Subject: Sliding 1U fibre enclosure for data halls

We install patching for data halls and need a sliding 19-inch rack mount fibre enclosure, one unit high, with 96 LC fibres. Present boxes make our people work blind between neighbouring units. We expect 4,000 a year.

It must fit EIA-310 racks: 482.6 mm over the ears, holes 465.1 mm apart and 31.75 mm up, M6 screws, a 450 mm opening and a 44.45 mm pitch. Keep it under 480 mm deep overall, within 110 mm ahead of the posts, and under 6.5 kg, since one person mounts it.

Slid out, both ends of the connectors and the stored slack must be clear of the unit above. It must stay put while a plug is worked at 20 N, move with 40 N or less, and carry 30 N of cords. A faulty group of ports is changed from the front without tools, disconnecting at most 32 fibres. The front closes against dust. Whatever closes it stays attached and swings well below horizontal, even with an identical box underneath.

One armoured trunk, up to 14 mm thick, enters at each rear side with its connectors already fitted. Its 3 mm legs break out into 0.9 mm fibres. Each fibre needs a metre of slack, stored at no less than 30 mm bend radius. The armour must be earthed to the case, and a 50 N pull on a trunk must not reach the fibres. In front, 24 round duplex cords of 2 mm leave on each side. Their plugs stand 50 mm out of the adapters.

Use is indoors, in dry or humid air.

Factory cost should stay below 130 euros with adapters fitted. The maker has laser and punch cutting, folding, presses, welding, machining and painting in house, and the usual outside suppliers for castings, extrusions, mouldings, rubber, springs, plating and catalogue hardware.

**Design reasoning**

**What has to move**

The connectors and the slack must both come out from under the unit above. If only the connectors slid and the slack stayed behind, 96 separate 0.9 mm fibres would flex at every pull. I put the adapters, two slack spools and the tie points on one tray, so behind it only the sheathed 3 mm legs flex. They loop across a 145 mm bay behind the tray.

The rearmost tie bridge ends 120 mm behind the adapter panels' face, and that face sits 98 mm behind the shut door. A stroke of 230 mm brings the bridge 12 mm ahead of the cover's front lip. There are three positions: home, 100 mm and 230 mm.

The 98 mm in front is for cords. The adapters take 5 mm and the plugs 50 mm, which leaves 43 mm for a 30 mm bend. The cover therefore overhangs the ears by 64 mm.

**Four panels across 443 mm**

Each adapter panel holds 12 duplex adapters in two rows, so 24 fibres. Three panels of 32 would also meet the brief, but would disconnect eight more fibres at each swap. Four panels at a 109 mm pitch need 436 mm, and the case is 443 mm wide inside. Ball slides of the usual 12.7 mm a side would leave 417.6 mm, so they are out, and the cost aim is against them too. The tray's own folded sides run in moulded nylon channels instead.

A panel is 2 mm steel. The worst section runs through a column of cut-outs, where 7.4 mm of height is left. Pulling a plug at 20 N gives 482 N·mm between fasteners 98.5 mm apart, over 4.9 mm³: about 98 MPa. DC01 yields from 140 MPa. At 1.5 mm it would see 174 MPa. Two nylon push fasteners hold each panel to its posts, and fingers release them.

**Carrying the open tray**

Right out, 155 mm of each side wall stays guided. The guides start 48 mm ahead of the ears to give that length. With 30 N at the arms' tips, 245 mm ahead of the guides, the upper lips take 30 × 245 / 155 = 47 N together. If one 21 × 1.5 mm side wall carried it all, it would see 7,350 / 110 = 67 MPa, which leaves room for the tray's own weight.

A pull on one arm must not jam the tray. The arm is about 200 mm off centre, so even with plain nylon's friction of 0.2 the ratio is 2 × 0.2 × 200 / 155 = 0.52. It wedges only at 1.

Nylon swells in humid air. Screws hold the rear of each guide. The front end has a peg in a slot, with 1.5 mm of play each way against about 1.1 mm of swelling (1% of 114 mm).

**Holding at 20 N, moving below 40 N**

An acetal spring arm on each side presses its nose up into notches in the guide. The arm is 10 × 3 mm and about 36 mm long, so its stiffness is near 3.9 N/mm. Bending it 2.4 mm takes about 9 N. The guides are of PTFE-filled nylon. On 40 degree flanks with friction of 0.1 the pair holds about 19 N, and the slide's drag comes on top.

At home the tray's cheeks meet tabs lanced from the case walls. Right out, the noses meet square blocks on the guides. Pressing both arms' finger tabs lets the tray pass them, until its back wall meets the cover's front lip.

**A front that drops**

A lift-up door would need something to hold it up, and a loose plate would have to be put down somewhere. The door hinges at its lower edge on the tray's arms and hangs at 170 degrees on two small heels. These stay within 5 mm of the hinge axis, so they pass over the unit below.

Two sprung latches catch behind the cover's lip. Shut, they hold the door up and the tray in. Each spring gives 0.68 N/mm × 5.6 mm = 3.8 N shut, and 7.5 N with the slider drawn back 5.5 mm.

**Fibre, trunks and cords**

All four spools have 64 mm hubs, a 32 mm radius. Two on the tray store slack. One turn round both is 2 × 218 + π × 64 = 637 mm, so two turns store 1.27 m. Two on the case floor guide the moving legs.

The trunks arrive with connectors on, so they cannot be threaded through a hole. The rear panel has keyholes open at the bottom, 16 mm wide, and comes off by two captive screws. Each trunk is tied to a steel bracket fixed to both floor and cover, and its armour goes to an earth stud beside it.

In front, a clip on each arm holds 24 cords in 190 mm². Packed square they need 24 × 4 = 96 mm².

**Steel, plastic and tooling at 4,000 a year**

- **Case, tray, rear panel and post strip:** turret punched, folded and powder coated. Dies for blanks over 400 mm across would be dear at this volume. Each piece keeps one thickness, with bend reliefs. The case takes self-clinching nuts for its threads.
- **Case thickness:** the case has about 0.41 m² of sheet. At 1.5 mm instead of 1 mm it would gain 1.6 kg and pass 7 kg.
- **Ears, brackets, adapter panels and hinge leaves:** 8,000 to 16,000 of each, which pays for press tools. They ask for even webs and rounded corners.
- **Guides, spring arms, spools, clips, door and latches:** injection moulded, with draft and mostly thin walls. Undercuts are left open on one side, so a straight core can form them.
- **Bought:** adapters with caps, push fasteners, grommets, brush strips, earth leads, studs, nuts, screws, inserts and rivets.

**Putting it together**

1. Weld the post strip to the tray, press in studs and nuts, mask and coat.
2. Fit spools, spring arms, hinges, brush strips and cord clips to the tray.
3. Fit brackets, spools and guides to the case. Push the tray in from the front, then screw on the ears.
4. Fill the adapter panels and push them on.
5. Load the latches, weld them into the door and screw the door to its hinges.
6. Screw on the cover, then fit the rear panel.

**Check against the brief**

- **Rack fit:** met on nominal sizes. It is 482.6 mm over the ears and 449 mm behind them, for an opening of 450. Paint takes about 0.45 mm of that, so the folds must keep within 0.5. The slots take M6 at 465.1 × 31.75 mm. Height is 43.6 mm, or 43.8 mm over the hinge rivets.
- **Depth:** met, 422 mm of 480, from finger tabs to rear screw knobs.
- **Ahead of the posts:** met, 76 mm, or 96 mm with the ears in their rear position, of 110.
- **Mass:** met, 5.66 kg of 6.5. The ears carry all of it from the front, and the twist at their folds is to be load tested.
- **96 fibres, at most 32 disconnected, no tools:** met, 24 at a time. The two outer panels must also be lifted over the cord clips.
- **Access:** met for the connectors and the tie bridges, but not for the slack. The last bridge ends 12 mm ahead of the box's own cover. Under an identical box, whose door stands 3 mm ahead of its cover, it clears the door by 9 mm and the door's finger tabs by 2 mm. A row 10 mm further back would lie about 1 mm under that door. The tray spools' hubs end 5 mm ahead of the door, but two turns of 96 fibres build up 192 × 0.81 / 22 = 7 mm behind them. The spools must move forward or the stroke grow by more than those 2 mm, and the clearance then be tested with all 96 fibres on.
- **30 N of cords:** met, 67 MPa from the cords and 12 × 155 / 110 = 17 MPa from the tray, of 140, even if one side wall carries them all.
- **Stays at 20 N, moves below 40 N:** not shown yet. It passes narrowly by calculation, with guides of PTFE-filled nylon at friction of 0.1. Plain nylon would miss the 40 N right out with all the cords' weight at the arms' tips: the guides then bear 47 + 77 N from the cords and about 12 + 32 N from the tray's own 2 kg, and friction of 0.2 adds 34 N to the noses' 23 N, so 57 N in all. At friction of 0.1 the sum is 19 + 17 = 36 N. The noses alone then hold only 19 N, but the tray's own 20 N of weight adds at least 2 N of drag, so 21 N in all. Both are to be tested, because they depend on friction. At 0.08 the hold is down to 18 + 2 = 20 N, and at 0.12 moving takes 20 + 20 = 40 N, so the friction must be measured on moulded guides before release, and the spring arms' thickness tuned to it: 0.1 mm there shifts the noses' hold by a tenth. The moving legs' pull must be added too.
- **Front closure:** not fully met, for narrow slits and the latches' windows stay open. The door covers the front. A brush strip along each arm closes the sides around the cords, which would otherwise be open. Between the hinges the case floor runs on to the door, where a floor that ended with the guides would leave 16 mm open. Slits of about 2 mm are left under the door and between door and brushes, because the door needs them to swing. Each latch also has a window of 20 × 6.5 mm in the cover's front edge, which its 14 mm wide slider fills only in part. The buyer must say whether these openings may stay; if not, they need covers or seals. How well the bristles close around 24 cords is to be tested. The door stays attached and hangs at 170 degrees, but with the tray home above an identical box it rests on that box's door at about 140, still 50 below horizontal.
- **Bend radius and slack:** met on the spools, 32 mm for 30 and 1.27 m for 1. The free loop behind the tray is to be tested over the full stroke.
- **Trunks:** 14 mm passes the 16 mm slot. The 50 N pull is to be tested with real ties.
- **Earthing:** not complete. Each armour has its stud in the case, but the earth leads aren't in the model yet. The ears are painted, so they are no sure earth from case to rack. A lead from an earth stud to the rack's earth bar must therefore come with the box. The tray runs on nylon and has no earth braid. It carries only glass.
- **Cords:** the clips have room for 24 a side. Cords from the outermost ports start right behind a clip, and must step 10 mm inward to get round its end. At 30 mm radius, that and the turn outward take 63 mm, where there are 43. The clips must be moved or reshaped, and the bends then tested.
- **Humidity:** to be tested on the guides and the blackened hinges.
- **Cost:** not costed. Prices for all parts, with adapters, must be summed against the 130 euros. Moulded guides in place of ball slides, punched large sheets and one ear for both sides serve it.

Other points stay open too. The out stop rests on two acetal noses, so a hard jerk needs testing, and they must be thickened if they fail. If they broke, the tray could drop, so its steel back wall stands 2.2 mm higher than the lower edge of the cover's front lip, and meets that lip 25 mm further on. There 130 mm of each side wall is still guided. A pull of 300 N bends the wall, which is 200 mm wide, with 300 × 35 / 75 = 140 MPa, where DC01 can begin to yield. To take the tray out, the cover must come off first, and under another unit the box must leave the rack for that, which the buyer has yet to be asked about. The wall passes only 0.6 mm under the cover's front bead, so a sagging cover could rub on it, which is to be tested. The tabs that free the tray end 31 mm behind the cover's lip, which is a reach for the fingers.

design.py (build123d, millimetres) builds the pieces and their assembly, and ends with product, the parts list, where each made piece names the folder of its shop programs. Its other words: bodies: what moves as one, the first standing still; joins: how the copies of a body hold; joints: a tree, each at 0 in the pose drawn; after: joints that move first; holds_by: the pair that keeps a setting, or hand, or load; flexible: thin and springy; stops: copies that meet at the end of a range; followers: pushed along until they touch; springs: their two ends; order: each copy with the way it comes from, and how far; show: about six seconds of the product at work; stands: false if it is held, hung or bolted down; mounted: what a wall, door or bench holds; comes_out: pulls right out; limbs: a latch, tab or flap that bends as part of its piece; carries: the load of its use; yearly: how many are made in a year; spec: the ratings, loads, sizes and flows of such a product; tools: tool points with their payload. Part 1 of 2:

FILE: design.py
"""1U sliding fibre enclosure: four adapter panels, 96 LC fibres."""
from math import cos, radians, sin, tan

from build123d import *


SIDES = (-1, 1)
UP = (Align.CENTER, Align.CENTER, Align.MIN)
DOWN = (Align.CENTER, Align.CENTER, Align.MAX)

# Sheet steel and its fastenings
SHEET, TRAY, PLATE, BEND_R = 1, 1.5, 2, 1   # case, drawer, brackets and module faces
BEND, TRAY_BEND = SHEET + BEND_R, TRAY + BEND_R         # outside radii
RELIEF_W, RELIEF_D = 2, 0.8                 # beside a flange, and past its bend
CLINCH = {3: (4.2, 6.3, 1.5), 4: (5.4, 7.9, 2)}         # self-clinching nuts: hole, body and height, by thread
SINK = {3: (5.5, 4.1), 4: (7.5, 5.2)}       # countersink and its hole, by thread
PILOT_D, STUD_D, STUD_HOLE, WASHER_T, TOOTHED_T, HEX_H, NUT_H = 2.4, 4, 4.5, 0.8, 0.5, 3.2, 5
DRAFT = 1
COAT_ROOM = 0.15                            # room for the powder on both faces of a sheet

# Ears: EIA-310, 19 inch, 1U. y = 0 is their front, z = 0 the chassis' underside
RACK_W, HEIGHT, RACK_HOLES_X, RACK_HOLES_Z = 482.6, 43.6, 465.1, 31.75
EAR_SLOT, EAR_R = (10.3, 7), 2
EAR_LEG, EAR_LEG_H = 112, 28
EAR_SCREWS_Y = (64, 84, 104, 124)           # three of the four: two depths in the rack
EAR_ROW = 8                                 # rows above and below the middle: one ear serves both sides, by its upper row

# Chassis and cover
WALL_X, DEPTH, TOP_FLANGE = 222.5, 340, 20
CASE_Y, HORN_H = (-48, DEPTH - SHEET), 12               # floor and low walls run on before the ears, and carry the guides
APRON_X, APRON_Y = 190, -63.5                           # between the hinges the floor runs on to the door, and stays clear of its swing
SILL_X, SILL_H, SILL_TAB = 200, 8.5, (20, 29)           # stiffens the floor's rear edge, and takes the rear panel's screws
COVER_X, SKIRT_H, SKIRT_Y, SKIRT_GAP = 224.1, 7, -60, 14
LIP_X, LIP_Y, LIP_H = 215, -64, 4.8
COVER_SCREWS = [(215.5, 44), (210, 170), (215.5, 291)]
BEAD_L, BEAD_W, BEAD_R, BEAD_H, BEADS_Y = 398, 4, 1, 1, (-38, 285)
RECESS_X, RECESS_Y, RECESS, RECESS_H, RECESS_R = 144, 313, (23, 30), 3.6, 2
COVER_SLOTS = [(70, 312, 15, 4), (205, 317, 2, 15)]     # x, y, width, length
COVER_HOLE = (212.5, 317, 5)
LUG_X, LUG_W, LUG_NOTCH = 177, 16, (17, 6)              # the rear panel's lugs stand in the cover's edge
STRIKE_W, STRIKE_Y = 20, -57.5

# Rear panel and cable entries
REAR_X, REAR_H, REAR_FLANGE, REAR_SCREW, RETAINER_HOLE = 222, 42.5, 7, (115, 21), 5.6
ENTRY_X, ENTRY_Z, ENTRY_D, ENTRY_SLOT = 165, 23.5, 25, 16               # open below: the panel lifts off the trunks
BRACKET_X, BRACKET_W, BRACKET_FOOT, BRACKET_TOP = 159, 20, 36, 24
BRACKET_H = HEIGHT - RECESS_H - 2 * SHEET               # a post between floor and cover
BRACKET_STUDS, TIE_SLOT, TIE_SLOTS_Z = (12, 28), (8, 3), (15.5, 29.5)

# Drawer: y = 0 is the modules' face, z = 0 its underside. Each side is one wall: arm's flange, cheek and runner
HOME_Y, DRAWER_Z, TO_MIDDLE, STROKE = 34, 2.2, 100, 230
SIDE_X, ARM_X, BAY_Y, FLANGE_H, CORNER = 219.7, 182.5, -34, 9, 2.5
CHEEK_H, CHEEK_Y, CHEEK_NOTCH = 33, (-50, 8), 4
CHEEK_HOLE = (-40, 24, 4)                               # y, z, diameter
RUNNER_H, RUNNER_Y, TAIL_X = 21, 303, (176, 204)        # right out, 155 of it stays in the guide
BACK_X, BACK_Y, BACK_H = 100, 160, 38.8                 # higher than the edge of the cover's lip, which keeps the drawer in if the detents fail
RIB, RIBS_Y = (396, 4, 1, 2.5), (32, 141)               # length, width, corner, height
WIPER, WIPER_Y = (408, 7, 1), 152.5                     # felt: shuts the gap under the tray against fibres
BRUSH, BRUSH_SPINE, BRUSH_AT = (2, 50, 36), 6, (-71, 3)  # thickness, length and height; the spine's height; y and z inside the arm's flange
BRIDGE = (20, 4, 3.5)                                   # length, width, height
BRIDGES = [(x, y) for x in (-175, 0, 175) for y in (56, 80, 104, 118)]
POST_W, POST_H, POST_FOOT, POST_CORNER, POST_RELIEF = 21, 32, 20, 12, 5
POST_END_X, POST_FOOT_X = 217.8, 217                    # the foot stays clear of the drawer's bends

# Spools. Two on the drawer store the slack, and come out from under the cover. Two on the chassis limit the bend of the service
# loops: a trunk's 3 mm legs turn round the near one and cross the bay behind the drawer to the far tie bridges
SPOOL_D, SPOOL_H, SPOOL_WALL, SPOOL_TABS, SPOOL_TAB_W, SPOOL_TABS_D = 64, 24, 2, 4, 22, 88
SPOOL_X, SPOOL_Y, LOOP_X, LOOP_Y = 109, 92, BRACKET_X - SPOOL_D / 2, 262

# Guides and detents
GUIDE_WEB, GUIDE_WALL, GUIDE_LIP, GUIDE_PLAY, GUIDE_EDGE = 1.2, 1.8, 14, 0.6, 0.7
GUIDE_Y, GUIDE_TOP = (CASE_Y[0], HOME_Y + RUNNER_Y), DRAWER_Z + RUNNER_H + GUIDE_PLAY
GUIDE_SCREWS, GUIDE_SCREW_Z, BOSS_D, BOSS_L = (74, 138, 202, 266), 27.7, 6.4, 8
PEG, PEG_D, PEG_SLOT = (-40, 7), 2.9, (6, 3.2)          # holds the guide's front end down, and lets the nylon swell
NOTCH_D, NOTCH_FLAT, NOTCH_FLANK, NOSE_W, NOSE_EDGE = 2.5, 3.6, 40, 4, 0.3
GATE_Y, GATE_RAMP = (43, 50), (4.5, 3)                  # its ramp lets the nose in, its square back is the drawer's out stop
NOTCHES_Y = [GATE_Y[1] + NOSE_W / 2 + y for y in (0, STROKE - TO_MIDDLE, STROKE)]       # out, middle and home
DETENT_W, DETENT_T, DETENT_TOP, DETENT_ROOT = 10, 3, 20.5, 34
DETENT_TAB, TAB_T, TAB_RIB_H = 85, 2.4, 9               # right out, the finger tab ends 31 behind the cover's lip
DETENT_Y, DETENT_SCREWS = NOTCHES_Y[-1] - HOME_Y, [(39.5, z) for z in (8.7, 16.2)]
STOP_W, STOP_L, STOP_Z = 12, 5.5, 29.3                  # a tab lanced from the wall: the cheek meets it at home
STOP_Y = HOME_Y + CHEEK_Y[1] + STOP_W / 2

# Modules. Ports: LC duplex, IEC 61754-20, in an SC simplex cut-out
MODULE_PITCH, PANEL_W, PANEL_H, PANEL_R, PANEL_Z = 109, 108.2, 33.6, 1, 18.9
MODULES_X = [(i - 1.5) * MODULE_PITCH for i in range(4)]
PUSH_SPAN, PUSH_HOLE, POST_HOLE, PUSH_TRAVEL = 98.5, 5.1, 5.9, 3
COLUMNS, COLUMN_PITCH, ROW_PITCH = 6, 14, 16
PORTS = [((i - (COLUMNS - 1) / 2) * COLUMN_PITCH, s * ROW_PITCH / 2) for s in SIDES for i in range(COLUMNS)]
CUT_OUT, ADAPTER, ADAPTER_L, ADAPTER_PROUD = (9.6, 13.1), (9.3, 12.8), 26, 5
LC_PORT, LC_PITCH, LC_OFFSET, LC_CATCH = 4.69, 6.25, 1, 9.9
CAP_HEAD, CAP_H, CAP_PLUG_L, CAP_WALL = (6.4, 11.6), 3.5, 6, 1.2
CAP_RIB_R, CAP_SQUEEZE = 0.4, 0.1                       # ribs that the port crushes

# Cord clips: a hook over 190 mm2, for the 24 duplex cords of one side
CLIP_X, CLIP_Y, CLIP_SCREWS, CLIP_THREAD, CLIP_BASE = 199, -58, 27, 2, (33, 11, 2.6)
CLIP_W, CLIP_T, CLIP_RISE, CLIP_MOUTH, CLIP_BACK, CLIP_TIP = 23, 2, 9.5, 1.5, (-6, -12.5), -31.5
CLIP_PIP, CLIP_RIB, CLIP_NECK = -19, -26, 18
CLIP_PLAN = [(s * w / 2, y) for s in SIDES for w, y in [(CLIP_NECK, 0), (CLIP_NECK, CLIP_BACK[1]), (CLIP_W, CLIP_PIP), (CLIP_W, 2 * CLIP_TIP)][::-s]]
CLIP_ROOM = [(CLIP_BACK[0], 0), (CLIP_BACK[1], CLIP_RISE), (CLIP_TIP + 2.4, CLIP_RISE), (CLIP_TIP + 2, CLIP_MOUTH), (CLIP_TIP + 1.2, CLIP_MOUTH),
             (CLIP_TIP, CLIP_MOUTH + 1), (CLIP_TIP, 0)]

# Hinges, door and latches: y runs up the shut door from the hinge's axis
HINGE_X, HINGE_W, KNUCKLE_W, HINGE_HOLES, HINGE_PLAY = 204.5, 24, 10, 17, 0.4
LEAF_T, LEAF_R, PIN_D, EYE_R, CURL, LEAF_GAP = 1.2, 1, 2.2, 1.2, 270, 2.7
ARM_LEAF, DOOR_LEAF = (15, 9, 2.1), (10.2, 6.5, 3.4)    # length, place and size of the holes
RIVET_HOLE = 2.3                                        # in the arm: the 2 mm rivets go in after the powder
ARM_KNUCKLE_W = (HINGE_W - KNUCKLE_W) / 2 - HINGE_PLAY
PIN_HEAD, PIN_TAIL = (3.6, 0.8), (3, 0.6)               # diameter and height; the tail is peened
DOOR_GAP = 0.3                                          # shut, before the cover's lip
AXIS_Y, AXIS_Z = LIP_Y - DOOR_GAP - EYE_R - HOME_Y, EYE_R
ARM_TIP_Y, UPRIGHT_Y, UPRIGHT_H = AXIS_Y + LEAF_GAP, AXIS_Y + EYE_R, 3        # the flange's end stops the door upright
SIDE = [(ARM_TIP_Y, FLANGE_H - UPRIGHT_H - ARM_TIP_Y + UPRIGHT_Y), (UPRIGHT_Y, FLANGE_H - UPRIGHT_H), (UPRIGHT_Y, FLANGE_H),
        (CHEEK_Y[0] + CHEEK_NOTCH, FLANGE_H), (CHEEK_Y[0] + CHEEK_NOTCH, FLANGE_H + CHEEK_NOTCH), (CHEEK_Y[0], FLANGE_H + CHEEK_NOTCH),
        (CHEEK_Y[0], CHEEK_H - CORNER), (CHEEK_Y[0] + CORNER, CHEEK_H), (CHEEK_Y[1], CHEEK_H), (CHEEK_Y[1], RUNNER_H),
        (RUNNER_Y - CORNER, RUNNER_H), (RUNNER_Y, RUNNER_H - CORNER)]   # the upper edge of the drawer's side: y, z
DOOR_W, DOOR_Y, DOOR_T, DOOR_OPEN = 448, (-0.5, 39.2), 3, 170
DOOR_FACE, DOOR_NOTCH_W = DOOR_T - EYE_R, 33
HEEL_W, HEEL_L, HEEL_H, HEEL_BACK = 22, 4.6, 4.5, (3.1, 3.9)            # within 5 of the axis: it passes over the unit below
LABEL_PITCH, LABEL, LABEL_Y = 65, (63, 27), 21
LATCH_X, LATCH_SEAT, LATCH_TRAVEL, LATCH_WALL = 176.5, 0.5, 5.5, 1.3
HOUSING_W, HOUSING_Y, BLOCK_Y, BLOCK_H, RAIL_H = 19.4, (5.3, 34.4), 9.5, 6.6, 3
SLIDER_W, SLIDER_Y, SOLE, WING_H, TONGUE_Y, TONGUE_Z = 14, (19, 33.1), 0.1, 1.6, 39.8, 2
RAMP = [(TONGUE_Y, TONGUE_Z + 0.6), (36.9, 6.6), (33.2, 10)]         # 50 degrees where the lip lands, 32 at the tip
GRIP_Y, GRIP, GRIP_H = 26, (10, 3), 9
SLIDER_CORES = [(20.3, 4.2, 6.6), (27.5, 4.3, 8.7), (SLIDER_Y[1], 2.8, 6)]     # y, length and depth
STUB_Y, STUB_ROOM = 22, (0.3, 14.5)                     # the stub of the slider's gate, on a wing's edge; depth and length of its groove
SPRING_D, SPRING_WIRE, SPRING_ROOM = 4.5, 0.45, 5
POCKETS = [(-4.7, 2), (0, SPRING_ROOM), (4.7, 2)]       # x and width: the spring's, and a cored one each side
SPRING_Y = HOUSING_Y[0] + LATCH_WALL
SPRING_L = SLIDER_Y[0] - SPRING_Y

LIFT = 36


def bent(plane, points, length, t=SHEET, r=BEND_R):
    """Folded sheet: its middle line in the plane, run out along the plane's normal."""
    with BuildPart() as p:
        with BuildSketch(plane):
            with BuildLine():
                FilletPolyline(points, radius=r + t / 2)
            trace(line_width=t)
        extrude(amount=length, dir=plane.z_dir)
    return p.part


def across(y):
    """The x-z plane at y; its normal points to the front."""
    return Plane.XZ.offset(-y)


def clinch_hole(face, d, t=SHEET):
    with Locations(face):
        Hole(CLINCH[d][0] / 2, t)


def countersink(face, d, t=SHEET):
    with Locations(face):
        CounterSinkHole(SINK[d][1] / 2, SINK[d][0] / 2, t, 90)


def dent(length, width, r, h):
    """An emboss with walls at 45 degrees, hanging from z = 0."""
    with BuildPart() as p:
        with BuildSketch():
            RectangleRounded(length + 2 * h, width + 2 * h, r + h)
        extrude(amount=-h, taper=45)
    return p.part


def make_chassis():
    (y0, y1), x, top, mid = CASE_Y, WALL_X - SHEET / 2, HEIGHT - 1.5 * SHEET, SHEET / 2
    root = y1 - BEND - RELIEF_D
    with BuildPart() as p:
        add(bent(across(y1), [(0, mid), (x, mid), (x, top), (WALL_X - TOP_FLANGE, top)], y1 - y0))
        with BuildSketch():
            Polygon((0, APRON_Y), (APRON_X - CORNER, APRON_Y), (APRON_X, APRON_Y + CORNER), (APRON_X, y0), (0, y0), align=None)
        extrude(amount=SHEET)
        with BuildSketch(Plane.YZ):
            Polygon((y0, HORN_H - CORNER), (y0 + CORNER, HORN_H), (0, HORN_H), (0, HEIGHT), (y0, HEIGHT), align=None)
            with Locations(PEG):
                SlotOverall(*PEG_SLOT)
        extrude(amount=WALL_X, mode=Mode.SUBTRACT)
        with Locations((0, root)):
            Box(SILL_X + RELIEF_W, 2 * BEND, SHEET, align=(Align.MIN,) * 3, mode=Mode.SUBTRACT)
        add(bent(Plane.YZ, [(root, mid), (y1 - mid, mid), (y1 - mid, SILL_H)], SILL_X))
        with Locations((REAR_SCREW[0], y1 - mid, SILL_H)):
            Box(SILL_TAB[0], SHEET, SILL_TAB[1] - SILL_H, align=UP)
        clinch_hole(Plane((REAR_SCREW[0], y1, REAR_SCREW[1]), z_dir=(0, 1, 0)), 3)
        for sx, y in COVER_SCREWS:
            clinch_hole(Pos(sx, y, HEIGHT - SHEET), 3)
        for y in EAR_SCREWS_Y:
            clinch_hole(Plane((WALL_X, y, HEIGHT / 2 + EAR_ROW), z_dir=(1, 0, 0)), 4)
        for y in GUIDE_SCREWS:
            countersink(Plane((WALL_X, y, GUIDE_SCREW_Z), z_dir=(1, 0, 0)), 3)
        with Locations((x, STOP_Y, STOP_Z)):
            Box(SHEET, STOP_W, STOP_L, align=DOWN, mode=Mode.SUBTRACT)
        add(bent(across(STOP_Y + STOP_W / 2), [(x, STOP_Z + BEND), (x, STOP_Z), (x - STOP_L, STOP_Z)], STOP_W, r=SHEET / 4))
        with Locations((LOOP_X, LOOP_Y), *[(BRACKET_X - x, RECESS_Y) for x in BRACKET_STUDS]):
            Hole(STUD_D / 2, SHEET)
        mirror(about=Plane.YZ)
    return p.part


def make_cover():
    """z = 0 is the top."""
    x, y, z, flat = COVER_X - SHEET / 2, LIP_Y + SHEET / 2, -SHEET / 2, COVER_X - BEND - RELIEF_D
    with BuildPart() as p:
        add(bent(across(DEPTH), [(0, z), (x, z), (x, -SKIRT_H)], DEPTH - SKIRT_Y))
        add(bent(Plane.YZ, [(SKIRT_Y, z), (y, z), (y, -LIP_H)], LIP_X))
        with BuildSketch():
            for _, sy in COVER_SCREWS:
                with Locations((flat, sy)):
                    Rectangle(2 * BEND, SKIRT_GAP, align=(Align.MIN, Align.CENTER))
            with Locations((LUG_X, DEPTH)):
                Rectangle(*LUG_NOTCH, align=(Align.CENTER, Align.MAX))
            for sx, sy, w, l in COVER_SLOTS:
                with Locations((sx, sy)):
                    Rectangle(w, l)
            with Locations(COVER_HOLE[:2]):
                Circle(COVER_HOLE[2] / 2)
        extrude(amount=-SKIRT_H, mode=Mode.SUBTRACT)
        with BuildSketch():                             # the strike's window runs through the lip's bend
            with Locations((LATCH_X, STRIKE_Y)):
                Rectangle(STRIKE_W, STRIKE_Y - LIP_Y, align=(Align.CENTER, Align.MAX))
        extrude(amount=-BEND, mode=Mode.SUBTRACT)
        for z, mode in ((-SHEET, Mode.ADD), (0, Mode.SUBTRACT)):
            with Locations((RECESS_X, RECESS_Y, z)):
                add(dent(*RECESS, RECESS_R, RECESS_H), mode=mode)
        with Locations((RECESS_X, RECESS_Y)):
            Hole(STUD_HOLE / 2)
        for at in COVER_SCREWS:
            countersink(Pos(*at), 3)
        mirror(about=Plane.YZ)
        for z, mode in ((-SHEET, Mode.ADD), (0, Mode.SUBTRACT)):
            with Locations([(0, y, z) for y in BEADS_Y]):
                add(dent(BEAD_L, BEAD_W, BEAD_R, BEAD_H), mode=mode)
    return p.part


def make_rear_panel():
    """y = 0 is the outer face; z as in the chassis. It comes off rearward, by two captive screws."""
    y, z, lug, root = -SHEET / 2, REAR_H - SHEET / 2, LUG_X - LUG_W / 2, REAR_H - BEND - RELIEF_D
    with BuildPart() as p:
        with BuildSketch(Plane.XZ):
            Polygon((0, 0), (REAR_X, 0), (REAR_X, REAR_H), (lug + LUG_W, REAR_H), (lug + LUG_W, HEIGHT), (lug, HEIGHT), (lug, root), (0, root), align=None)
            with Locations((ENTRY_X, ENTRY_Z)):
                Circle(ENTRY_D / 2, mode=Mode.SUBTRACT)
                Rectangle(ENTRY_SLOT, ENTRY_Z, align=(Align.CENTER, Align.MAX), mode=Mode.SUBTRACT)
            with Locations(REAR_SCREW):
                Circle(RETAINER_HOLE / 2, mode=Mode.SUBTRACT)
        extrude(amount=SHEET)
        add(bent(Plane.YZ, [(y, root), (y, z), (-REAR_FLANGE, z)], lug - RELIEF_W))
        mirror(about=Plane.YZ)
    return p.part


def make_rack_ear():
    """The origin is where the chassis' wall meets the ear's front, at half height."""
    edge, root = RACK_W / 2 - WALL_X, PLATE + BEND_R
    with BuildPart() as p:
        with BuildSketch(Plane.XZ):
            with Locations(((root + edge) / 2, 0)):
                plate = Rectangle(edge - root, HEIGHT)
            fillet(plate.vertices().group_by(Axis.X)[-1], EAR_R)
            with Locations([(RACK_HOLES_X / 2 - WALL_X, s * RACK_HOLES_Z / 2) for s in SIDES]):
                SlotOverall(*EAR_SLOT, mode=Mode.SUBTRACT)
        extrude(amount=-PLATE)
        mid = PLATE / 2
        add(bent(Plane.XY.offset(-EAR_LEG_H / 2), [(root + 1, mid), (mid, mid), (mid, EAR_LEG)], EAR_LEG_H, PLATE))
        fillet(p.edges().filter_by(Axis.X).group_by(Axis.Y)[-1], EAR_R)
        for y in EAR_SCREWS_Y[:3]:
            for s in SIDES:
                countersink(Plane((PLATE, y, s * EAR_ROW), z_dir=(1, 0, 0)), 4, PLATE)
    return p.part


def make_strain_relief():
    """The trunk is tied to its web. The foot stands on two studs, and the cover is screwed to its top."""
    mid, top = PLATE / 2, BRACKET_H - PLATE / 2
    with BuildPart() as p:
        add(bent(across(BRACKET_W / 2), [(-BRACKET_FOOT, mid), (-mid, mid), (-mid, top), (-BRACKET_TOP, top)], BRACKET_W, PLATE))
        fillet([e for e in p.edges().filter_by(Axis.Z) if e.center().X < -BRACKET_TOP / 2], EAR_R)
        with Locations([(-x, 0) for x in BRACKET_STUDS]):
            Hole(STUD_HOLE / 2, PLATE)
        clinch_hole(Pos(RECESS_X - BRACKET_X, 0, BRACKET_H), 4, PLATE)
        with BuildSketch(Plane.YZ):
            with Locations([(0, z) for z in TIE_SLOTS_Z]):
                SlotOverall(*TIE_SLOT)
        extrude(amount=-PLATE, mode=Mode.SUBTRACT)
    return p.part

def make_drawer():
    mid, side, back = TRAY / 2, SIDE_X - TRAY_BEND - RELIEF_D, BACK_Y - TRAY_BEND - RELIEF_D
    with BuildPart() as p:
        add(bent(across(RUNNER_Y), [(side, mid), (SIDE_X - mid, mid), (SIDE_X - mid, CHEEK_H)], RUNNER_Y - UPRIGHT_Y, TRAY))
        with BuildSketch(Plane.YZ):
            Polygon((ARM_TIP_Y, 0), *SIDE, (RUNNER_Y, 0), align=None)
        extrude(amount=SIDE_X, dir=(1, 0, 0), mode=Mode.INTERSECT)
        with BuildSketch():
            Polygon((0, BAY_Y), (ARM_X, BAY_Y), (ARM_X, ARM_TIP_Y), (side, ARM_TIP_Y), (side, RUNNER_Y), (TAIL_X[1], RUNNER_Y),
                    (TAIL_X[0], back), (0, back), align=None)
        extrude(amount=TRAY)
        add(bent(Plane.YZ, [(back, mid), (BACK_Y - mid, mid), (BACK_Y - mid, BACK_H)], BACK_X, TRAY))
        with Locations(Plane((SIDE_X, *CHEEK_HOLE[:2]), z_dir=(1, 0, 0))):
            Hole(CHEEK_HOLE[2] / 2, TRAY)
        for y, z in DETENT_SCREWS:
            countersink(Plane((SIDE_X, DETENT_Y + y, z), z_dir=(1, 0, 0)), 3, TRAY)
        with Locations([(HINGE_X + s * HINGE_HOLES / 2, AXIS_Y + ARM_LEAF[1]) for s in SIDES]):
            Hole(RIVET_HOLE / 2)
        with Locations([(CLIP_X + s * CLIP_SCREWS / 2, CLIP_Y) for s in SIDES]):
            Hole(CLIP_THREAD / 2)
        with Locations((SPOOL_X, SPOOL_Y)):
            Hole(STUD_D / 2)
        mirror(about=Plane.YZ)
        l, w, h = BRIDGE
        with BuildSketch(Plane.XZ, mode=Mode.PRIVATE) as arch:
            Trapezoid(l, h, 45, align=(Align.CENTER, Align.MIN))
        hump = extrude(arch.sketch, amount=w / 2, both=True, mode=Mode.PRIVATE)
        for z, mode in ((TRAY, Mode.ADD), (0, Mode.SUBTRACT)):
            with Locations([(*at, z) for at in BRIDGES]):
                add(hump, mode=mode)
            with Locations([(0, y, z) for y in RIBS_Y]):
                add(dent(*RIB), rotation=(180, 0, 0), mode=mode)
    return p.part


def make_wiper():
    with BuildPart() as p:
        Box(*WIPER, align=DOWN)
    return p.part

def make_brush_strip():
    """Its spine is stuck to the arm's flange; the bristles are drawn as one sheet."""
    t, l, h = BRUSH
    with BuildPart() as p:
        Box(t, l, BRUSH_SPINE, align=UP)
        Box(t / 2, l, h, align=UP)
    return p.part


def make_post_strip():
    """The origin is under the posts' front faces."""
    mid = PLATE / 2
    with BuildPart() as p:
        add(bent(Plane.YZ.offset(-POST_END_X), [(mid, POST_H), (mid, mid), (POST_FOOT, mid)], 2 * POST_END_X, PLATE, PLATE))
        with Locations([(s * POST_END_X, 0) for s in SIDES]):
            Box(2 * (POST_END_X - POST_FOOT_X), 2 * POST_FOOT, POST_RELIEF, align=UP, mode=Mode.SUBTRACT)
        chamfer(p.edges().filter_by(Axis.Z).group_by(Axis.Y)[-1], POST_CORNER)
        with Locations([(x, 0) for x in MODULES_X]):
            Box(MODULE_PITCH - POST_W, 2 * POST_RELIEF, POST_H, align=UP, mode=Mode.SUBTRACT)
        with Locations(Plane.XZ):
            with Locations([(x + s * PUSH_SPAN / 2, PANEL_Z - TRAY) for x in MODULES_X for s in SIDES]):
                Hole(POST_HOLE / 2)
    return p.part


def make_left_guide():
    """x runs rearward from the ears, y up from the chassis' underside, z inward from the wall."""
    (x0, x1), (gate, stop), corner, on_y = GUIDE_Y, GATE_Y, (Align.MIN, Align.MIN), (Align.CENTER, Align.MIN)
    mouth, hump = NOTCH_FLAT + 2 * NOTCH_D / tan(radians(NOTCH_FLANK)), NOTCH_D + GUIDE_WALL
    notches = [(x, GUIDE_TOP) for x in (NOTCHES_Y[0] + 1, *NOTCHES_Y[1:])]      # the outer one is longer: the nose has time to rise
    with BuildPart() as p:
        with BuildSketch(mode=Mode.PRIVATE) as upper:
            with Locations((gate, GUIDE_TOP)):
                Rectangle(x1 - gate, GUIDE_WALL, align=corner)
                Rectangle(NOTCHES_Y[0] - gate, hump, align=corner)
            with Locations(notches):
                Trapezoid(mouth + 3 * GUIDE_WALL, hump, NOTCH_FLANK, align=on_y)
        with BuildSketch():                             # web
            Polygon((x0, SHEET), (x1, SHEET), (x1, GUIDE_TOP), (gate, GUIDE_TOP), (0, HORN_H), (x0 + CORNER, HORN_H), (x0, HORN_H - CORNER), align=None)
            add(upper.sketch)
            with Locations([(x, GUIDE_SCREW_Z) for x in GUIDE_SCREWS]):
                Circle(BOSS_D / 2)
        extrude(amount=GUIDE_WEB)
        with BuildSketch():                             # upper lip and sole
            add(upper.sketch)
            with Locations(notches[1:]):
                Trapezoid(mouth, NOTCH_D, NOTCH_FLANK, align=on_y, mode=Mode.SUBTRACT)
            with Locations((stop, GUIDE_TOP)):
                Trapezoid((mouth + NOSE_W) / 2 + 1, NOTCH_D, 90, NOTCH_FLANK, align=corner, mode=Mode.SUBTRACT)
            with Locations((gate, GUIDE_TOP)):
                Polygon((0, 0), (GATE_RAMP[0], 0), (0, GATE_RAMP[1]), align=None, mode=Mode.SUBTRACT)
            with Locations((x0, SHEET)):
                Rectangle(x1 - x0, DRAWER_Z - SHEET, align=corner)
        extrude(amount=GUIDE_LIP, taper=DRAFT / 2)
        chamfer(p.edges().filter_by(Axis.X).group_by(Axis.Z)[0].sort_by(Axis.Y)[0], GUIDE_EDGE)
        with Locations(PEG):
            Cylinder(PEG_D / 2, SHEET - 0.1, align=DOWN)
        with Locations([(x, GUIDE_SCREW_Z) for x in GUIDE_SCREWS]):
            Cone(BOSS_D / 2, BOSS_D / 2 - 0.1, BOSS_L, align=UP)
            Hole(PILOT_D / 2)
    return p.part


def make_right_guide():
    return make_left_guide().mirror(Plane.YZ)


def make_detent():
    """x runs rearward from the nose, y up from the drawer's underside. Pressed down by its tab, it lets the drawer out."""
    top, low, tab = RUNNER_H + GUIDE_PLAY + NOTCH_D - 0.1, DETENT_TOP - DETENT_T, DETENT_TOP - TAB_T
    half, edge, (end, foot) = NOSE_W / 2, NOSE_EDGE, DETENT_SCREWS[0]
    with BuildPart() as p:
        with BuildSketch() as side:
            Polygon((-DETENT_TAB, tab), (half, tab), (3 * half, low), (end, low), (end, DETENT_TOP), (half, DETENT_TOP), (half, top - edge),
                    (half - edge, top), (edge - half, top), (-half, top - edge), (-half, DETENT_TOP), (-DETENT_TAB, DETENT_TOP), align=None)
            with Locations(DETENT_SCREWS):
                Circle(BOSS_D / 2)
            with Locations((end, foot)):
                Rectangle(DETENT_T, low - foot, align=(Align.CENTER, Align.MIN))
            fillet([v for v in side.vertices() if abs(v.Y - low) < 0.01 and end / 2 < v.X < end], 1.5)
        extrude(amount=DETENT_W / 2, taper=DRAFT / 2)
        with BuildSketch():                             # the rib keeps the tab straight, and backs the nose
            Polygon((-DETENT_TAB, tab), (0, DETENT_TOP - TAB_RIB_H), (DETENT_ROOT / 3, low), (DETENT_ROOT / 3, tab + 1), (-DETENT_TAB / 2, tab + 1), align=None)
        extrude(amount=TAB_T / 2)
        mirror(about=Plane.XY)
        with Locations(DETENT_SCREWS):
            Hole(PILOT_D / 2)
    return p.part


def make_spool():
    flare, r, w = SPOOL_H * tan(radians(1.5 * DRAFT)), SPOOL_D / 2, SPOOL_WALL
    with BuildPart() as p:
        with BuildSketch(Plane.XZ) as wall:
            Polygon((STUD_HOLE / 2, 0), (r, 0), (r + flare, SPOOL_H), (r + flare - w, SPOOL_H), (r - w, w), (STUD_HOLE / 2, w), align=None)
            fillet([v for v in wall.vertices() if v.X > r / 2 and v.Y < SPOOL_H / 2], w / 2)
        revolve()
        with BuildSketch(Plane.XY.offset(SPOOL_H)):     # tabs keep the fibre down
            with PolarLocations(SPOOL_TABS_D / 4, SPOOL_TABS):
                RectangleRounded(SPOOL_TABS_D / 2, SPOOL_TAB_W, 5)
            Circle(r, mode=Mode.SUBTRACT)
        extrude(amount=-w)
    return p.part


def make_cord_clip():
    """Patch cords that leave sideways are pressed in one by one under its lip."""
    top = CLIP_RISE + CLIP_T
    with BuildPart() as p:
        with BuildSketch(Plane.YZ) as hook:
            Polygon((CLIP_BACK[0] + CLIP_T + 0.4, 0), (CLIP_BACK[1] + 1, top), (CLIP_TIP + 0.4, top), (CLIP_TIP, CLIP_MOUTH + 1), (CLIP_TIP, 0), align=None)
            fillet(hook.vertices().group_by(Axis.Y)[-1], CLIP_T)
            Polygon(*CLIP_ROOM, align=None, mode=Mode.SUBTRACT)
        extrude(amount=CLIP_W, both=True)
        with BuildSketch():
            Polygon(*CLIP_PLAN, align=None)
        extrude(amount=top, taper=DRAFT, mode=Mode.INTERSECT)
        with BuildSketch():
            RectangleRounded(*CLIP_BASE[:2], 3)
        extrude(amount=CLIP_BASE[2])
        with BuildSketch(Plane.XY.offset(top)):
            with Locations((0, CLIP_PIP)):
                Circle(1.5)
            with Locations((0, CLIP_RIB)):
                SlotOverall(9, 1.4)
        extrude(amount=0.6)
        with Locations([(s * CLIP_SCREWS / 2, 0) for s in SIDES]):
            Hole(1.2 * CLIP_THREAD / 2)
    return p.part


def make_adapter_panel():
    """z = 0 is the face."""
    with BuildPart() as p:
        with BuildSketch():
            RectangleRounded(PANEL_W, PANEL_H, PANEL_R)
            with Locations(PORTS):
                Rectangle(*CUT_OUT, mode=Mode.SUBTRACT)
            with Locations([(s * PUSH_SPAN / 2, 0) for s in SIDES]):
                Circle(PUSH_HOLE / 2, mode=Mode.SUBTRACT)
        extrude(amount=-PLATE)
    return p.part


def make_lc_adapter():
    """LC duplex; z = 0 is the panel's face, and the plugs' latches lie to -x."""
    w, h = ADAPTER
    middle, depth, barb = ADAPTER_PROUD - ADAPTER_L / 2, ADAPTER_L / 2, -PLATE - COAT_ROOM
    with BuildPart() as p:
        Box(w, h, depth, align=UP)
        with Locations([(LC_OFFSET, s * LC_PITCH / 2, 0.7) for s in SIDES]):
            Box(LC_PORT, LC_PORT, depth, align=UP, mode=Mode.SUBTRACT)
            Cylinder(2.9 / 2, 3.3, align=UP)            # holds the sleeve
            Hole(1.25 / 2)
        with Locations([(LC_OFFSET - LC_PORT / 2, s * LC_PITCH / 2, LC_CATCH) for s in SIDES]):
            Box(2.6, 2.4, depth, align=(Align.MAX, Align.CENTER, Align.MIN), mode=Mode.SUBTRACT)        # for the latch's lever
            Box(2.6, 4.5, 6, align=(Align.MAX, Align.CENTER, Align.MAX), mode=Mode.SUBTRACT)            # for its ears
        mirror(about=Plane.XY)
    with BuildPart() as unit:
        add(p.part.moved(Pos(0, 0, middle)))
        with Locations([(0, s * h / 2) for s in SIDES]):                # flange before the panel, barbs behind it
            with Locations((0, 0, ADAPTER_PROUD / 2)):
                Box(w, 1, ADAPTER_PROUD)
        with BuildSketch(Plane.YZ):
            Polygon((h / 2, barb), (h / 2, barb - 4), (h / 2 + 0.6, barb), align=None)
            mirror(about=Plane.YZ)
        extrude(amount=2, both=True)
    return unit.part


def make_dust_cap():
    with BuildPart() as p:
        with BuildSketch():
            RectangleRounded(*CAP_HEAD, 0.6)
        extrude(amount=CAP_H, taper=DRAFT)
        with BuildSketch():
            with GridLocations(0, LC_PITCH, 1, 2):
                RectangleRounded(LC_PORT, LC_PORT, 0.4)
        extrude(amount=-CAP_PLUG_L / 2)
        extrude(p.faces().group_by(Axis.Z)[0], amount=CAP_PLUG_L / 2, taper=DRAFT)
        with GridLocations(0, LC_PITCH, 1, 2), GridLocations(0, LC_PORT + 2 * (CAP_SQUEEZE - CAP_RIB_R), 1, 2):
            Cone(CAP_RIB_R - CAP_SQUEEZE / 2, CAP_RIB_R, CAP_PLUG_L / 2, align=DOWN)
        with Locations([(0, s * LC_PITCH / 2, -CAP_PLUG_L) for s in SIDES]):
            Cone(1.45, 1.35, CAP_PLUG_L + CAP_H - CAP_WALL, align=UP, mode=Mode.SUBTRACT)
        Box(CAP_HEAD[0] - 2 * CAP_WALL, CAP_WALL, CAP_H - CAP_WALL, align=UP, mode=Mode.SUBTRACT)
    return p.part


def turned(*profile):
    with BuildPart() as p:
        with BuildSketch(Plane.XZ):
            Polygon(*profile, align=None)
        revolve()
    return p.part


def make_pin_grommet():
    """Its legs stand spread by the plunger, and close when that is pulled"""
    panel, r, leg = PLATE + COAT_ROOM, PUSH_HOLE / 2 - 0.1, POST_HOLE / 2 - 0.1
    with BuildPart() as p:
        add(turned((1.3, 1.5), (1.3, -8), (2, -8), (leg + 0.5, -2 * panel - 0.6), (leg + 0.5, -2 * panel), (leg, -2 * panel), (leg, -panel), (r, -panel),
                   (r, 0), (4, 0), (4, 1), (3.5, 1.5)))
        with Locations((0, 0, -SHEET)):
            for turn in (0, 90):
                Box(8, 0.8, 8, align=DOWN, rotation=(0, 0, turn), mode=Mode.SUBTRACT)
    return p.part


def make_plunger():
    return turned((0, -7.5), (1.3, -7.5), (1.3, 1.5), (2.5, 1.5), (2.5, 3.5), (4.2, 4.5), (4.2, 5.8), (3.3, 6.5), (0, 6.7))


def make_entry_grommet():
    r, t = ENTRY_D / 2, SHEET / 2
    return turned((0, -t), (r - 3, -t), (r - 2, -t - 2), (r + 2, -t - 2), (r + 2, -t), (r, -t), (r, t), (r + 2, t), (r + 2, t + 2), (r - 2, t + 2), (r - 3, t), (0, t))


def leaf(length, hole_y, hole_d, knuckles):
    """A hinge leaf about its pin; knuckles: (x, width)."""
    with BuildPart() as p:
        with BuildSketch(Plane.XY.offset(-EYE_R)) as plate:
            with Locations((0, LEAF_GAP)):
                Rectangle(HINGE_W, length - LEAF_GAP, align=(Align.CENTER, Align.MIN))
            fillet(plate.vertices().group_by(Axis.Y)[-1], LEAF_R)
            for x, w in knuckles:
                with Locations((x, LEAF_GAP / 2)):
                    Rectangle(w, LEAF_GAP)
            with Locations([(s * HINGE_HOLES / 2, hole_y) for s in SIDES]):
                Circle(hole_d / 2, mode=Mode.SUBTRACT)
        extrude(amount=-LEAF_T)
        revolve(p.faces().filter_by(Axis.Y).group_by(Axis.Y)[0], -Axis.X, CURL)
    return p.part


def make_arm_leaf():
    return leaf(*ARM_LEAF, [(s * (HINGE_W - ARM_KNUCKLE_W) / 2, ARM_KNUCKLE_W) for s in SIDES])


def make_door_leaf():
    return leaf(*DOOR_LEAF, [(0, KNUCKLE_W)])


def make_hinge_pin():
    with BuildPart() as p:
        Cylinder(PIN_D / 2, HINGE_W)
        with Locations((0, 0, HINGE_W / 2)):
            Cylinder(PIN_HEAD[0] / 2, PIN_HEAD[1], align=UP)
        with Locations((0, 0, -HINGE_W / 2)):
            Cylinder(PIN_TAIL[0] / 2, PIN_TAIL[1], align=DOWN)
    return p.part


def heel_y(z):
    """The heel's sole, which lies under the arm's leaf when the door is open."""
    return (EYE_R + LEAF_T - z * sin(radians(DOOR_OPEN))) / -cos(radians(DOOR_OPEN))


def make_door():
    """The origin is on the hinges' axis; z points outward."""
    with BuildPart() as p:
        with BuildSketch(Plane.XY.offset(-EYE_R)):
            with Locations((0, sum(DOOR_Y) / 2)):
                RectangleRounded(DOOR_W, DOOR_Y[1] - DOOR_Y[0], 1)
            with Locations([(s * HINGE_X, DOOR_Y[0]) for s in SIDES]):
                Trapezoid(DOOR_NOTCH_W, LEAF_GAP - DOOR_Y[0], 50, align=(Align.CENTER, Align.MIN), mode=Mode.SUBTRACT)
            with Locations([(x * HINGE_X + s * HINGE_HOLES / 2, DOOR_LEAF[1]) for x in SIDES for s in SIDES]):
                Circle(4 / 2, mode=Mode.SUBTRACT)                       # for M3 inserts
            with Locations([(s * LATCH_X, GRIP_Y - LATCH_TRAVEL / 2) for s in SIDES]):
                Rectangle(GRIP[0] + 0.8, GRIP[1] + LATCH_TRAVEL + 0.8, mode=Mode.SUBTRACT)
        extrude(amount=DOOR_T)
        with BuildSketch(*[Plane.YZ.offset(s * HINGE_X) for s in SIDES]):
            Polygon((heel_y(DOOR_FACE), DOOR_FACE), (HEEL_L, DOOR_FACE), HEEL_BACK, (heel_y(HEEL_H), HEEL_H), align=None)
        extrude(amount=HEEL_W / 2, both=True)
        with Locations([(s * LATCH_X, sum(HOUSING_Y) / 2, -EYE_R) for s in SIDES]):
            Box(HOUSING_W + 0.1, HOUSING_Y[1] - HOUSING_Y[0] + 0.1, LATCH_SEAT, align=UP, mode=Mode.SUBTRACT)
        with BuildSketch(Plane.XY.offset(-EYE_R)):                      # corners of four label fields
            for s in SIDES:
                with Locations([((i - 1.5) * LABEL_PITCH + s * LABEL[0] / 2, LABEL_Y - s * LABEL[1] / 2) for i in range(4)]):
                    Polygon((0, 0), (0, 4.5), (-0.8, 4.5), (-0.8, 0.8), (-4.5, 0.8), (-4.5, 0), align=None, rotation=90 - 90 * s)
        extrude(amount=0.2, mode=Mode.SUBTRACT)
    return p.part


def make_latch_housing():
    """z points into the enclosure from the housing's seat in the door."""
    y0, y1 = HOUSING_Y
    from_y = (Align.CENTER, Align.MIN, Align.MIN)
    with BuildPart() as p:
        with BuildSketch():
            with Locations((0, (y0 + y1) / 2)):
                RectangleRounded(HOUSING_W, y1 - y0, 1)
        extrude(amount=RAIL_H)
        with BuildSketch():
            with Locations((0, (y0 + BLOCK_Y) / 2)):
                Rectangle(SLIDER_W + 0.4, BLOCK_Y - y0)
        extrude(amount=BLOCK_H, taper=DRAFT)
        fillet(p.faces().sort_by(Axis.Z)[-1].edges(), 0.8)
        with Locations((0, BLOCK_Y)):
            Box(SLIDER_W + 0.4, y1, RAIL_H, align=from_y, mode=Mode.SUBTRACT)
            Box(HOUSING_W - 2 * LATCH_WALL, SLIDER_Y[1] - BLOCK_Y, WING_H + 0.2, align=from_y, mode=Mode.SUBTRACT)
        with Locations((HOUSING_W / 2 - LATCH_WALL, BLOCK_Y)):
            Box(*STUB_ROOM, WING_H + 0.2, align=(Align.MIN,) * 3, mode=Mode.SUBTRACT)
        with BuildSketch():
            for x, w in POCKETS:
                with Locations((x, SPRING_Y)):
                    Rectangle(w, 5, align=(Align.CENTER, Align.MIN))
        extrude(amount=SPRING_ROOM, taper=DRAFT / 2, mode=Mode.SUBTRACT)
    return p.part

def make_latch_slider():
    y0, y1 = SLIDER_Y
    nose, wall = BLOCK_Y + LATCH_TRAVEL, LATCH_WALL
    with BuildPart() as p:
        with BuildSketch(Plane.YZ):                     # hood, arched back, ramp and tongue
            with BuildLine():
                Polyline((y0, 7.4), (y0, BLOCK_H), (nose, BLOCK_H), (nose, SOLE), (y1, SOLE), (y1, TONGUE_Z), (TONGUE_Y, TONGUE_Z), RAMP[0])
                ThreePointArc(*RAMP)
                ThreePointArc(RAMP[-1], (GRIP_Y, 10), (y0, 7.4))
            make_face()
        extrude(amount=SLIDER_W, both=True)
        with BuildSketch():
            with Locations((0, nose)):
                Rectangle(SLIDER_W, TONGUE_Y, align=(Align.CENTER, Align.MIN))
        extrude(amount=12, taper=DRAFT, mode=Mode.INTERSECT)
        with Locations((0, (y0 + y1) / 2, SOLE)):       # wings
            Box(HOUSING_W - 2 * wall - 0.4, y1 - y0, WING_H - SOLE, align=UP)
        for y, length, depth in SLIDER_CORES:
            with BuildSketch():
                with Locations((0, y)):
                    Rectangle(SLIDER_W - 2 * wall, length, align=(Align.CENTER, Align.MIN))
            extrude(amount=depth, taper=DRAFT, mode=Mode.SUBTRACT)
        with BuildSketch():
            for x, w in POCKETS:
                with Locations((x, y0)):
                    Rectangle(w, 5, align=(Align.CENTER, Align.MAX))
        extrude(amount=SPRING_ROOM, taper=DRAFT / 2, mode=Mode.SUBTRACT)
        with BuildSketch(Plane.XY.offset(SOLE)):        # finger tab, through the door
            with Locations((0, GRIP_Y)):
                Rectangle(*GRIP)
        extrude(amount=-GRIP_H, taper=DRAFT)
    return p.part


def make_latch_spring():
    with BuildPart() as p:
        Cylinder(SPRING_D / 2, SPRING_L, align=UP)
        Hole(SPRING_D / 2 - SPRING_WIRE)
    return p.part


def crossed(screw, top, size, depth):
    with BuildPart() as p:
        add(screw)
        with Locations((0, 0, top)):
            for turn in (0, 90):
                Box(size, size / 4, depth, align=DOWN, rotation=(0, 0, turn), mode=Mode.SUBTRACT)
    return p.part


def make_flat_screw(d, length):
    """Countersunk, with the undercut head for thin sheet."""
    r, h = SINK[d][0] / 2, 0.3 * d
    return crossed(turned((0, -length), (d / 2 - 0.3, -length), (d / 2, 0.3 - length), (d / 2, -h), (r - h, -h), (r, 0), (0, 0)), 0, 0.8 * d, h)


def make_pan_screw(d, length, head, h):
    return crossed(turned((0, -length), (d / 2 - 0.3, -length), (d / 2, 0.3 - length), (d / 2, 0), (head / 2, 0), (head / 2, 0.45 * h), (0.3 * head, h), (0, h)),
                   h, 0.9 * d, 0.6 * h)


def make_thumb_screw():
    with BuildPart() as p:
        add(turned((0, -6), (2, -6), (2, 0), (8, 0), (8, 3), (7.5, 3.5), (0, 3.5)))
        with Locations((0, 0, 3.5)):
            Box(16, 1.2, 1.2, align=DOWN, mode=Mode.SUBTRACT)
    return p.part


def make_retainer():
    """Of a captive panel screw; z = 0 is the panel's outer face."""
    return turned((1.6, -0.9), (RETAINER_HOLE / 2, -0.9), (RETAINER_HOLE / 2, 0), (4, 0), (4, 4), (1.6, 4))


def make_panel_screw():
    return crossed(turned((0, -5), (1.2, -5), (1.5, -4.7), (1.5, 4), (4.2, 4), (4.2, 1), (5.3, 1), (5.3, 7.4), (4.7, 8), (0, 8)), 8, 3, 1.5)


def make_rivet():
    grip = TRAY + LEAF_T
    return turned((0, -grip - 1.2), (1.1, -grip - 0.85), (1.75, -grip), (1, -grip), (1, 0), (1.75, 0), (1.1, 0.85), (0, 1.2))


def make_ring(bore, outside, length):
    return turned((bore / 2, 0), (outside / 2, 0), (outside / 2, length), (bore / 2, length))


def make_stud(d, length):
    return turned((0, 0), (d / 2, 0), (d / 2, length - d / 8), (3 * d / 8, length), (0, length))


def make_nut(lock=True):
    with BuildPart() as p:
        with BuildSketch():
            RegularPolygon(7 / 2, 6, major_radius=False)
            Circle(4 / 2, mode=Mode.SUBTRACT)
        extrude(amount=HEX_H)
        if lock:
            add(turned((2, HEX_H), (3.3, HEX_H), (2.8, NUT_H), (2, NUT_H)))     # holds the nylon ring
    return p.part


def make_clinch_nut(d):
    hole, body, h = CLINCH[d]
    return turned((d / 2, -0.9), (hole / 2, -0.9), (hole / 2, 0), (body / 2, 0), (body / 2, h), (d / 2, h))


DRAWER_Y = HOME_Y - TO_MIDDLE
FRAME = Pos(0, 0, LIFT)
DRAWER = FRAME * Pos(0, DRAWER_Y, DRAWER_Z)
AXIS = DRAWER * Pos(0, AXIS_Y, AXIS_Z)
DOOR = AXIS * Rot(90 + DOOR_OPEN, 0, 0)

MODULES = [DRAWER * Pos(x, 0, PANEL_Z) * Rot(90, 0, 0) for x in MODULES_X]
PUSH_PINS = [m * Pos(s * PUSH_SPAN / 2, 0) for m in MODULES for s in SIDES]
LATCHES = [DOOR * Pos(s * LATCH_X, 0, LATCH_SEAT - EYE_R) * Rot(0, 180, 0) for s in SIDES]
SPRINGS = [at * Pos(0, SPRING_Y, SPRING_ROOM / 2) * Rot(-90, 0, 0) for at in LATCHES]
DETENTS = [DRAWER * Pos(s * (SIDE_X - TRAY - DETENT_W / 2), DETENT_Y) * Rot(90, 90, 0) for s in SIDES]
INSERTS = [DOOR * Pos(x * HINGE_X + s * HINGE_HOLES / 2, DOOR_LEAF[1], -EYE_R) * Rot(0, 180, 0) for x in SIDES for s in SIDES]
# each stud, and the thickness under its washer
STUDS = [(DRAWER * Pos(s * SPOOL_X, SPOOL_Y), TRAY + SPOOL_WALL) for s in SIDES]
STUDS += [(FRAME * Pos(s * LOOP_X, LOOP_Y), SHEET + SPOOL_WALL) for s in SIDES]
STUDS += [(FRAME * Pos(s * (BRACKET_X - x), RECESS_Y), SHEET + PLATE) for x in BRACKET_STUDS for s in SIDES]
# each earth stud has two plain nuts on toothed washers: the lower holds the bracket, and the lug goes on its face
EARTH_SEATS = [at * Pos(0, 0, t + i * (TOOTHED_T + HEX_H)) for i in (0, 1) for at, t in STUDS[6:]]
REAR_SCREWS = [FRAME * Pos(s * REAR_SCREW[0], DEPTH, REAR_SCREW[1]) * Rot(-90, 0, 0) for s in SIDES]
PORT_ENDS = (Pos(LC_OFFSET, 0, ADAPTER_PROUD), Pos(LC_OFFSET, 0, ADAPTER_PROUD - ADAPTER_L) * Rot(180, 0, 0))

if __name__ == "__main__":
    ear, bracket, detent, spool, clip = make_rack_ear(), make_strain_relief(), make_detent(), make_spool(), make_cord_clip()
    panel, adapter, cap, pin_grommet, plunger = make_adapter_panel(), make_lc_adapter(), make_dust_cap(), make_pin_grommet(), make_plunger()
    arm_leaf, door_leaf, hinge_pin = make_arm_leaf(), make_door_leaf(), make_hinge_pin()
    housing, slider, spring = make_latch_housing(), make_latch_slider(), make_latch_spring()
    cover_screw, ear_screw, plastics_screw = make_flat_screw(3, 4), make_flat_screw(4, 5), make_flat_screw(3, 8)
    hinge_screw, clip_screw, thumb_screw = make_pan_screw(3, 4, 5.6, 2.4), make_pan_screw(CLIP_THREAD, 4, 4, 1.6), make_thumb_screw()
    stud, washer, nut, insert = make_stud(STUD_D, 10), make_ring(4.3, 9, WASHER_T), make_nut(), make_ring(3, 4, -DOOR_T)
    rivet, grommet, earth_stud, m3_nut, m4_nut = make_rivet(), make_entry_grommet(), make_stud(STUD_D, 16), make_clinch_nut(3), make_clinch_nut(4)
    retainer, panel_screw, toothed_washer, earth_nut = make_retainer(), make_panel_screw(), make_ring(4.3, 8, TOOTHED_T), make_nut(lock=False)
    brush = make_brush_strip()
    assembly = Compound(children=[
        FRAME * make_chassis(),  # Chassis-1
        FRAME * Pos(0, 0, HEIGHT) * make_cover(),  # Cover-1
        FRAME * Pos(0, DEPTH) * make_rear_panel(),  # Rear panel-1
        *[FRAME * Pos(s * WALL_X, 0, HEIGHT / 2) * Rot(0, 90 - 90 * s, 0) * ear for s in SIDES],  # Rack ear
        *[FRAME * Pos(s * BRACKET_X, RECESS_Y, SHEET) * Rot(0, 0, 90 - 90 * s) * bracket for s in SIDES],  # Strain relief
        FRAME * Pos(SHEET - WALL_X, 0) * Rot(90, 90, 0) * make_left_guide(),  # Left guide-1
        FRAME * Pos(WALL_X - SHEET, 0) * Rot(90, -90, 0) * make_right_guide(),  # Right guide-1
        *[at * retainer for at in REAR_SCREWS],  # Panel screw retainer
        *[at * panel_screw for at in REAR_SCREWS],  # Panel screw
        *[at * Pos(0, 0, -2 * SHEET) * Rot(180, 0, 0) * m3_nut for at in REAR_SCREWS],  # Sill nut
        *[FRAME * Pos(s * ENTRY_X, DEPTH - SHEET / 2, ENTRY_Z) * Rot(90, 0, 0) * grommet for s in SIDES],  # Entry grommet
        *[FRAME * Pos(s * x, y, HEIGHT) * cover_screw for s in SIDES for x, y in COVER_SCREWS],  # Cover screw
        *[FRAME * Pos(s * RECESS_X, RECESS_Y, HEIGHT - RECESS_H) * thumb_screw for s in SIDES],  # Thumb screw
        *[FRAME * Pos(s * (WALL_X + PLATE), y, HEIGHT / 2 + EAR_ROW) * Rot(0, 90 * s, 0) * ear_screw for s in SIDES for y in EAR_SCREWS_Y[:3]],  # Ear screw
        *[FRAME * Pos(s * WALL_X, y, GUIDE_SCREW_Z) * Rot(0, 90 * s, 0) * plastics_screw for s in SIDES for y in GUIDE_SCREWS],  # Guide screw
        *[FRAME * Pos(s * x, y, HEIGHT - 2 * SHEET) * Rot(180, 0, 0) * m3_nut for s in SIDES for x, y in COVER_SCREWS],  # Cover nut
        *[FRAME * Pos(s * (WALL_X - SHEET), y, HEIGHT / 2 + EAR_ROW) * Rot(0, -90 * s, 0) * m4_nut for s in SIDES for y in EAR_SCREWS_Y],  # Ear nut
        *[FRAME * Pos(s * RECESS_X, RECESS_Y, SHEET + BRACKET_H - PLATE) * Rot(180, 0, 0) * m4_nut for s in SIDES],  # Rear nut
        DRAWER * make_drawer(),  # Drawer-1
        DRAWER * Pos(0, PLATE, TRAY) * make_post_strip(),  # Post strip-1
        DRAWER * Pos(0, WIPER_Y) * make_wiper(),  # Wiper-1
        *[DRAWER * Pos(s * (SIDE_X - TRAY - BRUSH[0] / 2), *BRUSH_AT) * brush for s in SIDES],  # Brush strip
        *[at * detent for at in DETENTS],  # Detent
        *[DRAWER * Pos(s * SIDE_X, DETENT_Y + y, z) * Rot(0, 90 * s, 0) * plastics_screw for s in SIDES for y, z in DETENT_SCREWS],  # Detent screw
        *[at * Pos(0, 0, t - SPOOL_WALL) * Rot(0, 0, 45) * spool for at, t in STUDS[:4]],  # Spool
        *[at * stud for at, _ in STUDS[:6]],  # Stud
        *[at * earth_stud for at, _ in STUDS[6:]],  # Earth stud
        *[at * Pos(0, 0, t) * washer for at, t in STUDS[:6]],  # Washer
        *[at * Pos(0, 0, t + WASHER_T) * nut for at, t in STUDS[:6]],  # Nut
        *[at * toothed_washer for at in EARTH_SEATS],  # Toothed washer
        *[at * Pos(0, 0, TOOTHED_T) * earth_nut for at in EARTH_SEATS],  # Earth nut
        *[DRAWER * Pos(s * CLIP_X, CLIP_Y, TRAY) * clip for s in SIDES],  # Cord clip
        *[DRAWER * Pos(x * CLIP_X + s * CLIP_SCREWS / 2, CLIP_Y, TRAY + CLIP_BASE[2]) * clip_screw for x in SIDES for s in SIDES],  # Clip screw
        *[at * panel for at in MODULES],  # Adapter panel
        *[at * Pos(*port) * adapter for at in MODULES for port in PORTS],  # LC adapter
        *[at * Pos(*port) * end * cap for end in PORT_ENDS for at in MODULES for port in PORTS],  # Dust cap
        *[at * pin_grommet for at in PUSH_PINS],  # Push pin grommet
        *[at * plunger for at in PUSH_PINS],  # Push pin plunger
        *[AXIS * Pos(s * HINGE_X, 0) * arm_leaf for s in SIDES],  # Arm leaf
        *[AXIS * Pos(s * HINGE_X, 0) * Rot(0, 90 * s, 0) * hinge_pin for s in SIDES],  # Hinge pin
        *[DRAWER * Pos(x * HINGE_X + s * HINGE_HOLES / 2, AXIS_Y + ARM_LEAF[1], TRAY) * rivet for x in SIDES for s in SIDES],  # Rivet
        *[DOOR * Pos(s * HINGE_X, 0) * door_leaf for s in SIDES],  # Door leaf
        DOOR * make_door(),  # Door-1
        *[at * insert for at in INSERTS],  # Insert
        *[at * Pos(0, 0, LEAF_T) * hinge_screw for at in INSERTS],  # Hinge screw
        *[at * housing for at in LATCHES],  # Latch housing
        *[at * slider for at in LATCHES],  # Latch slider
        *[at * spring for at in SPRINGS],  # Latch spring
    ])


def copies(name, last, first=1):
    return [f"{name}-{i}" for i in range(first, last + 1)]
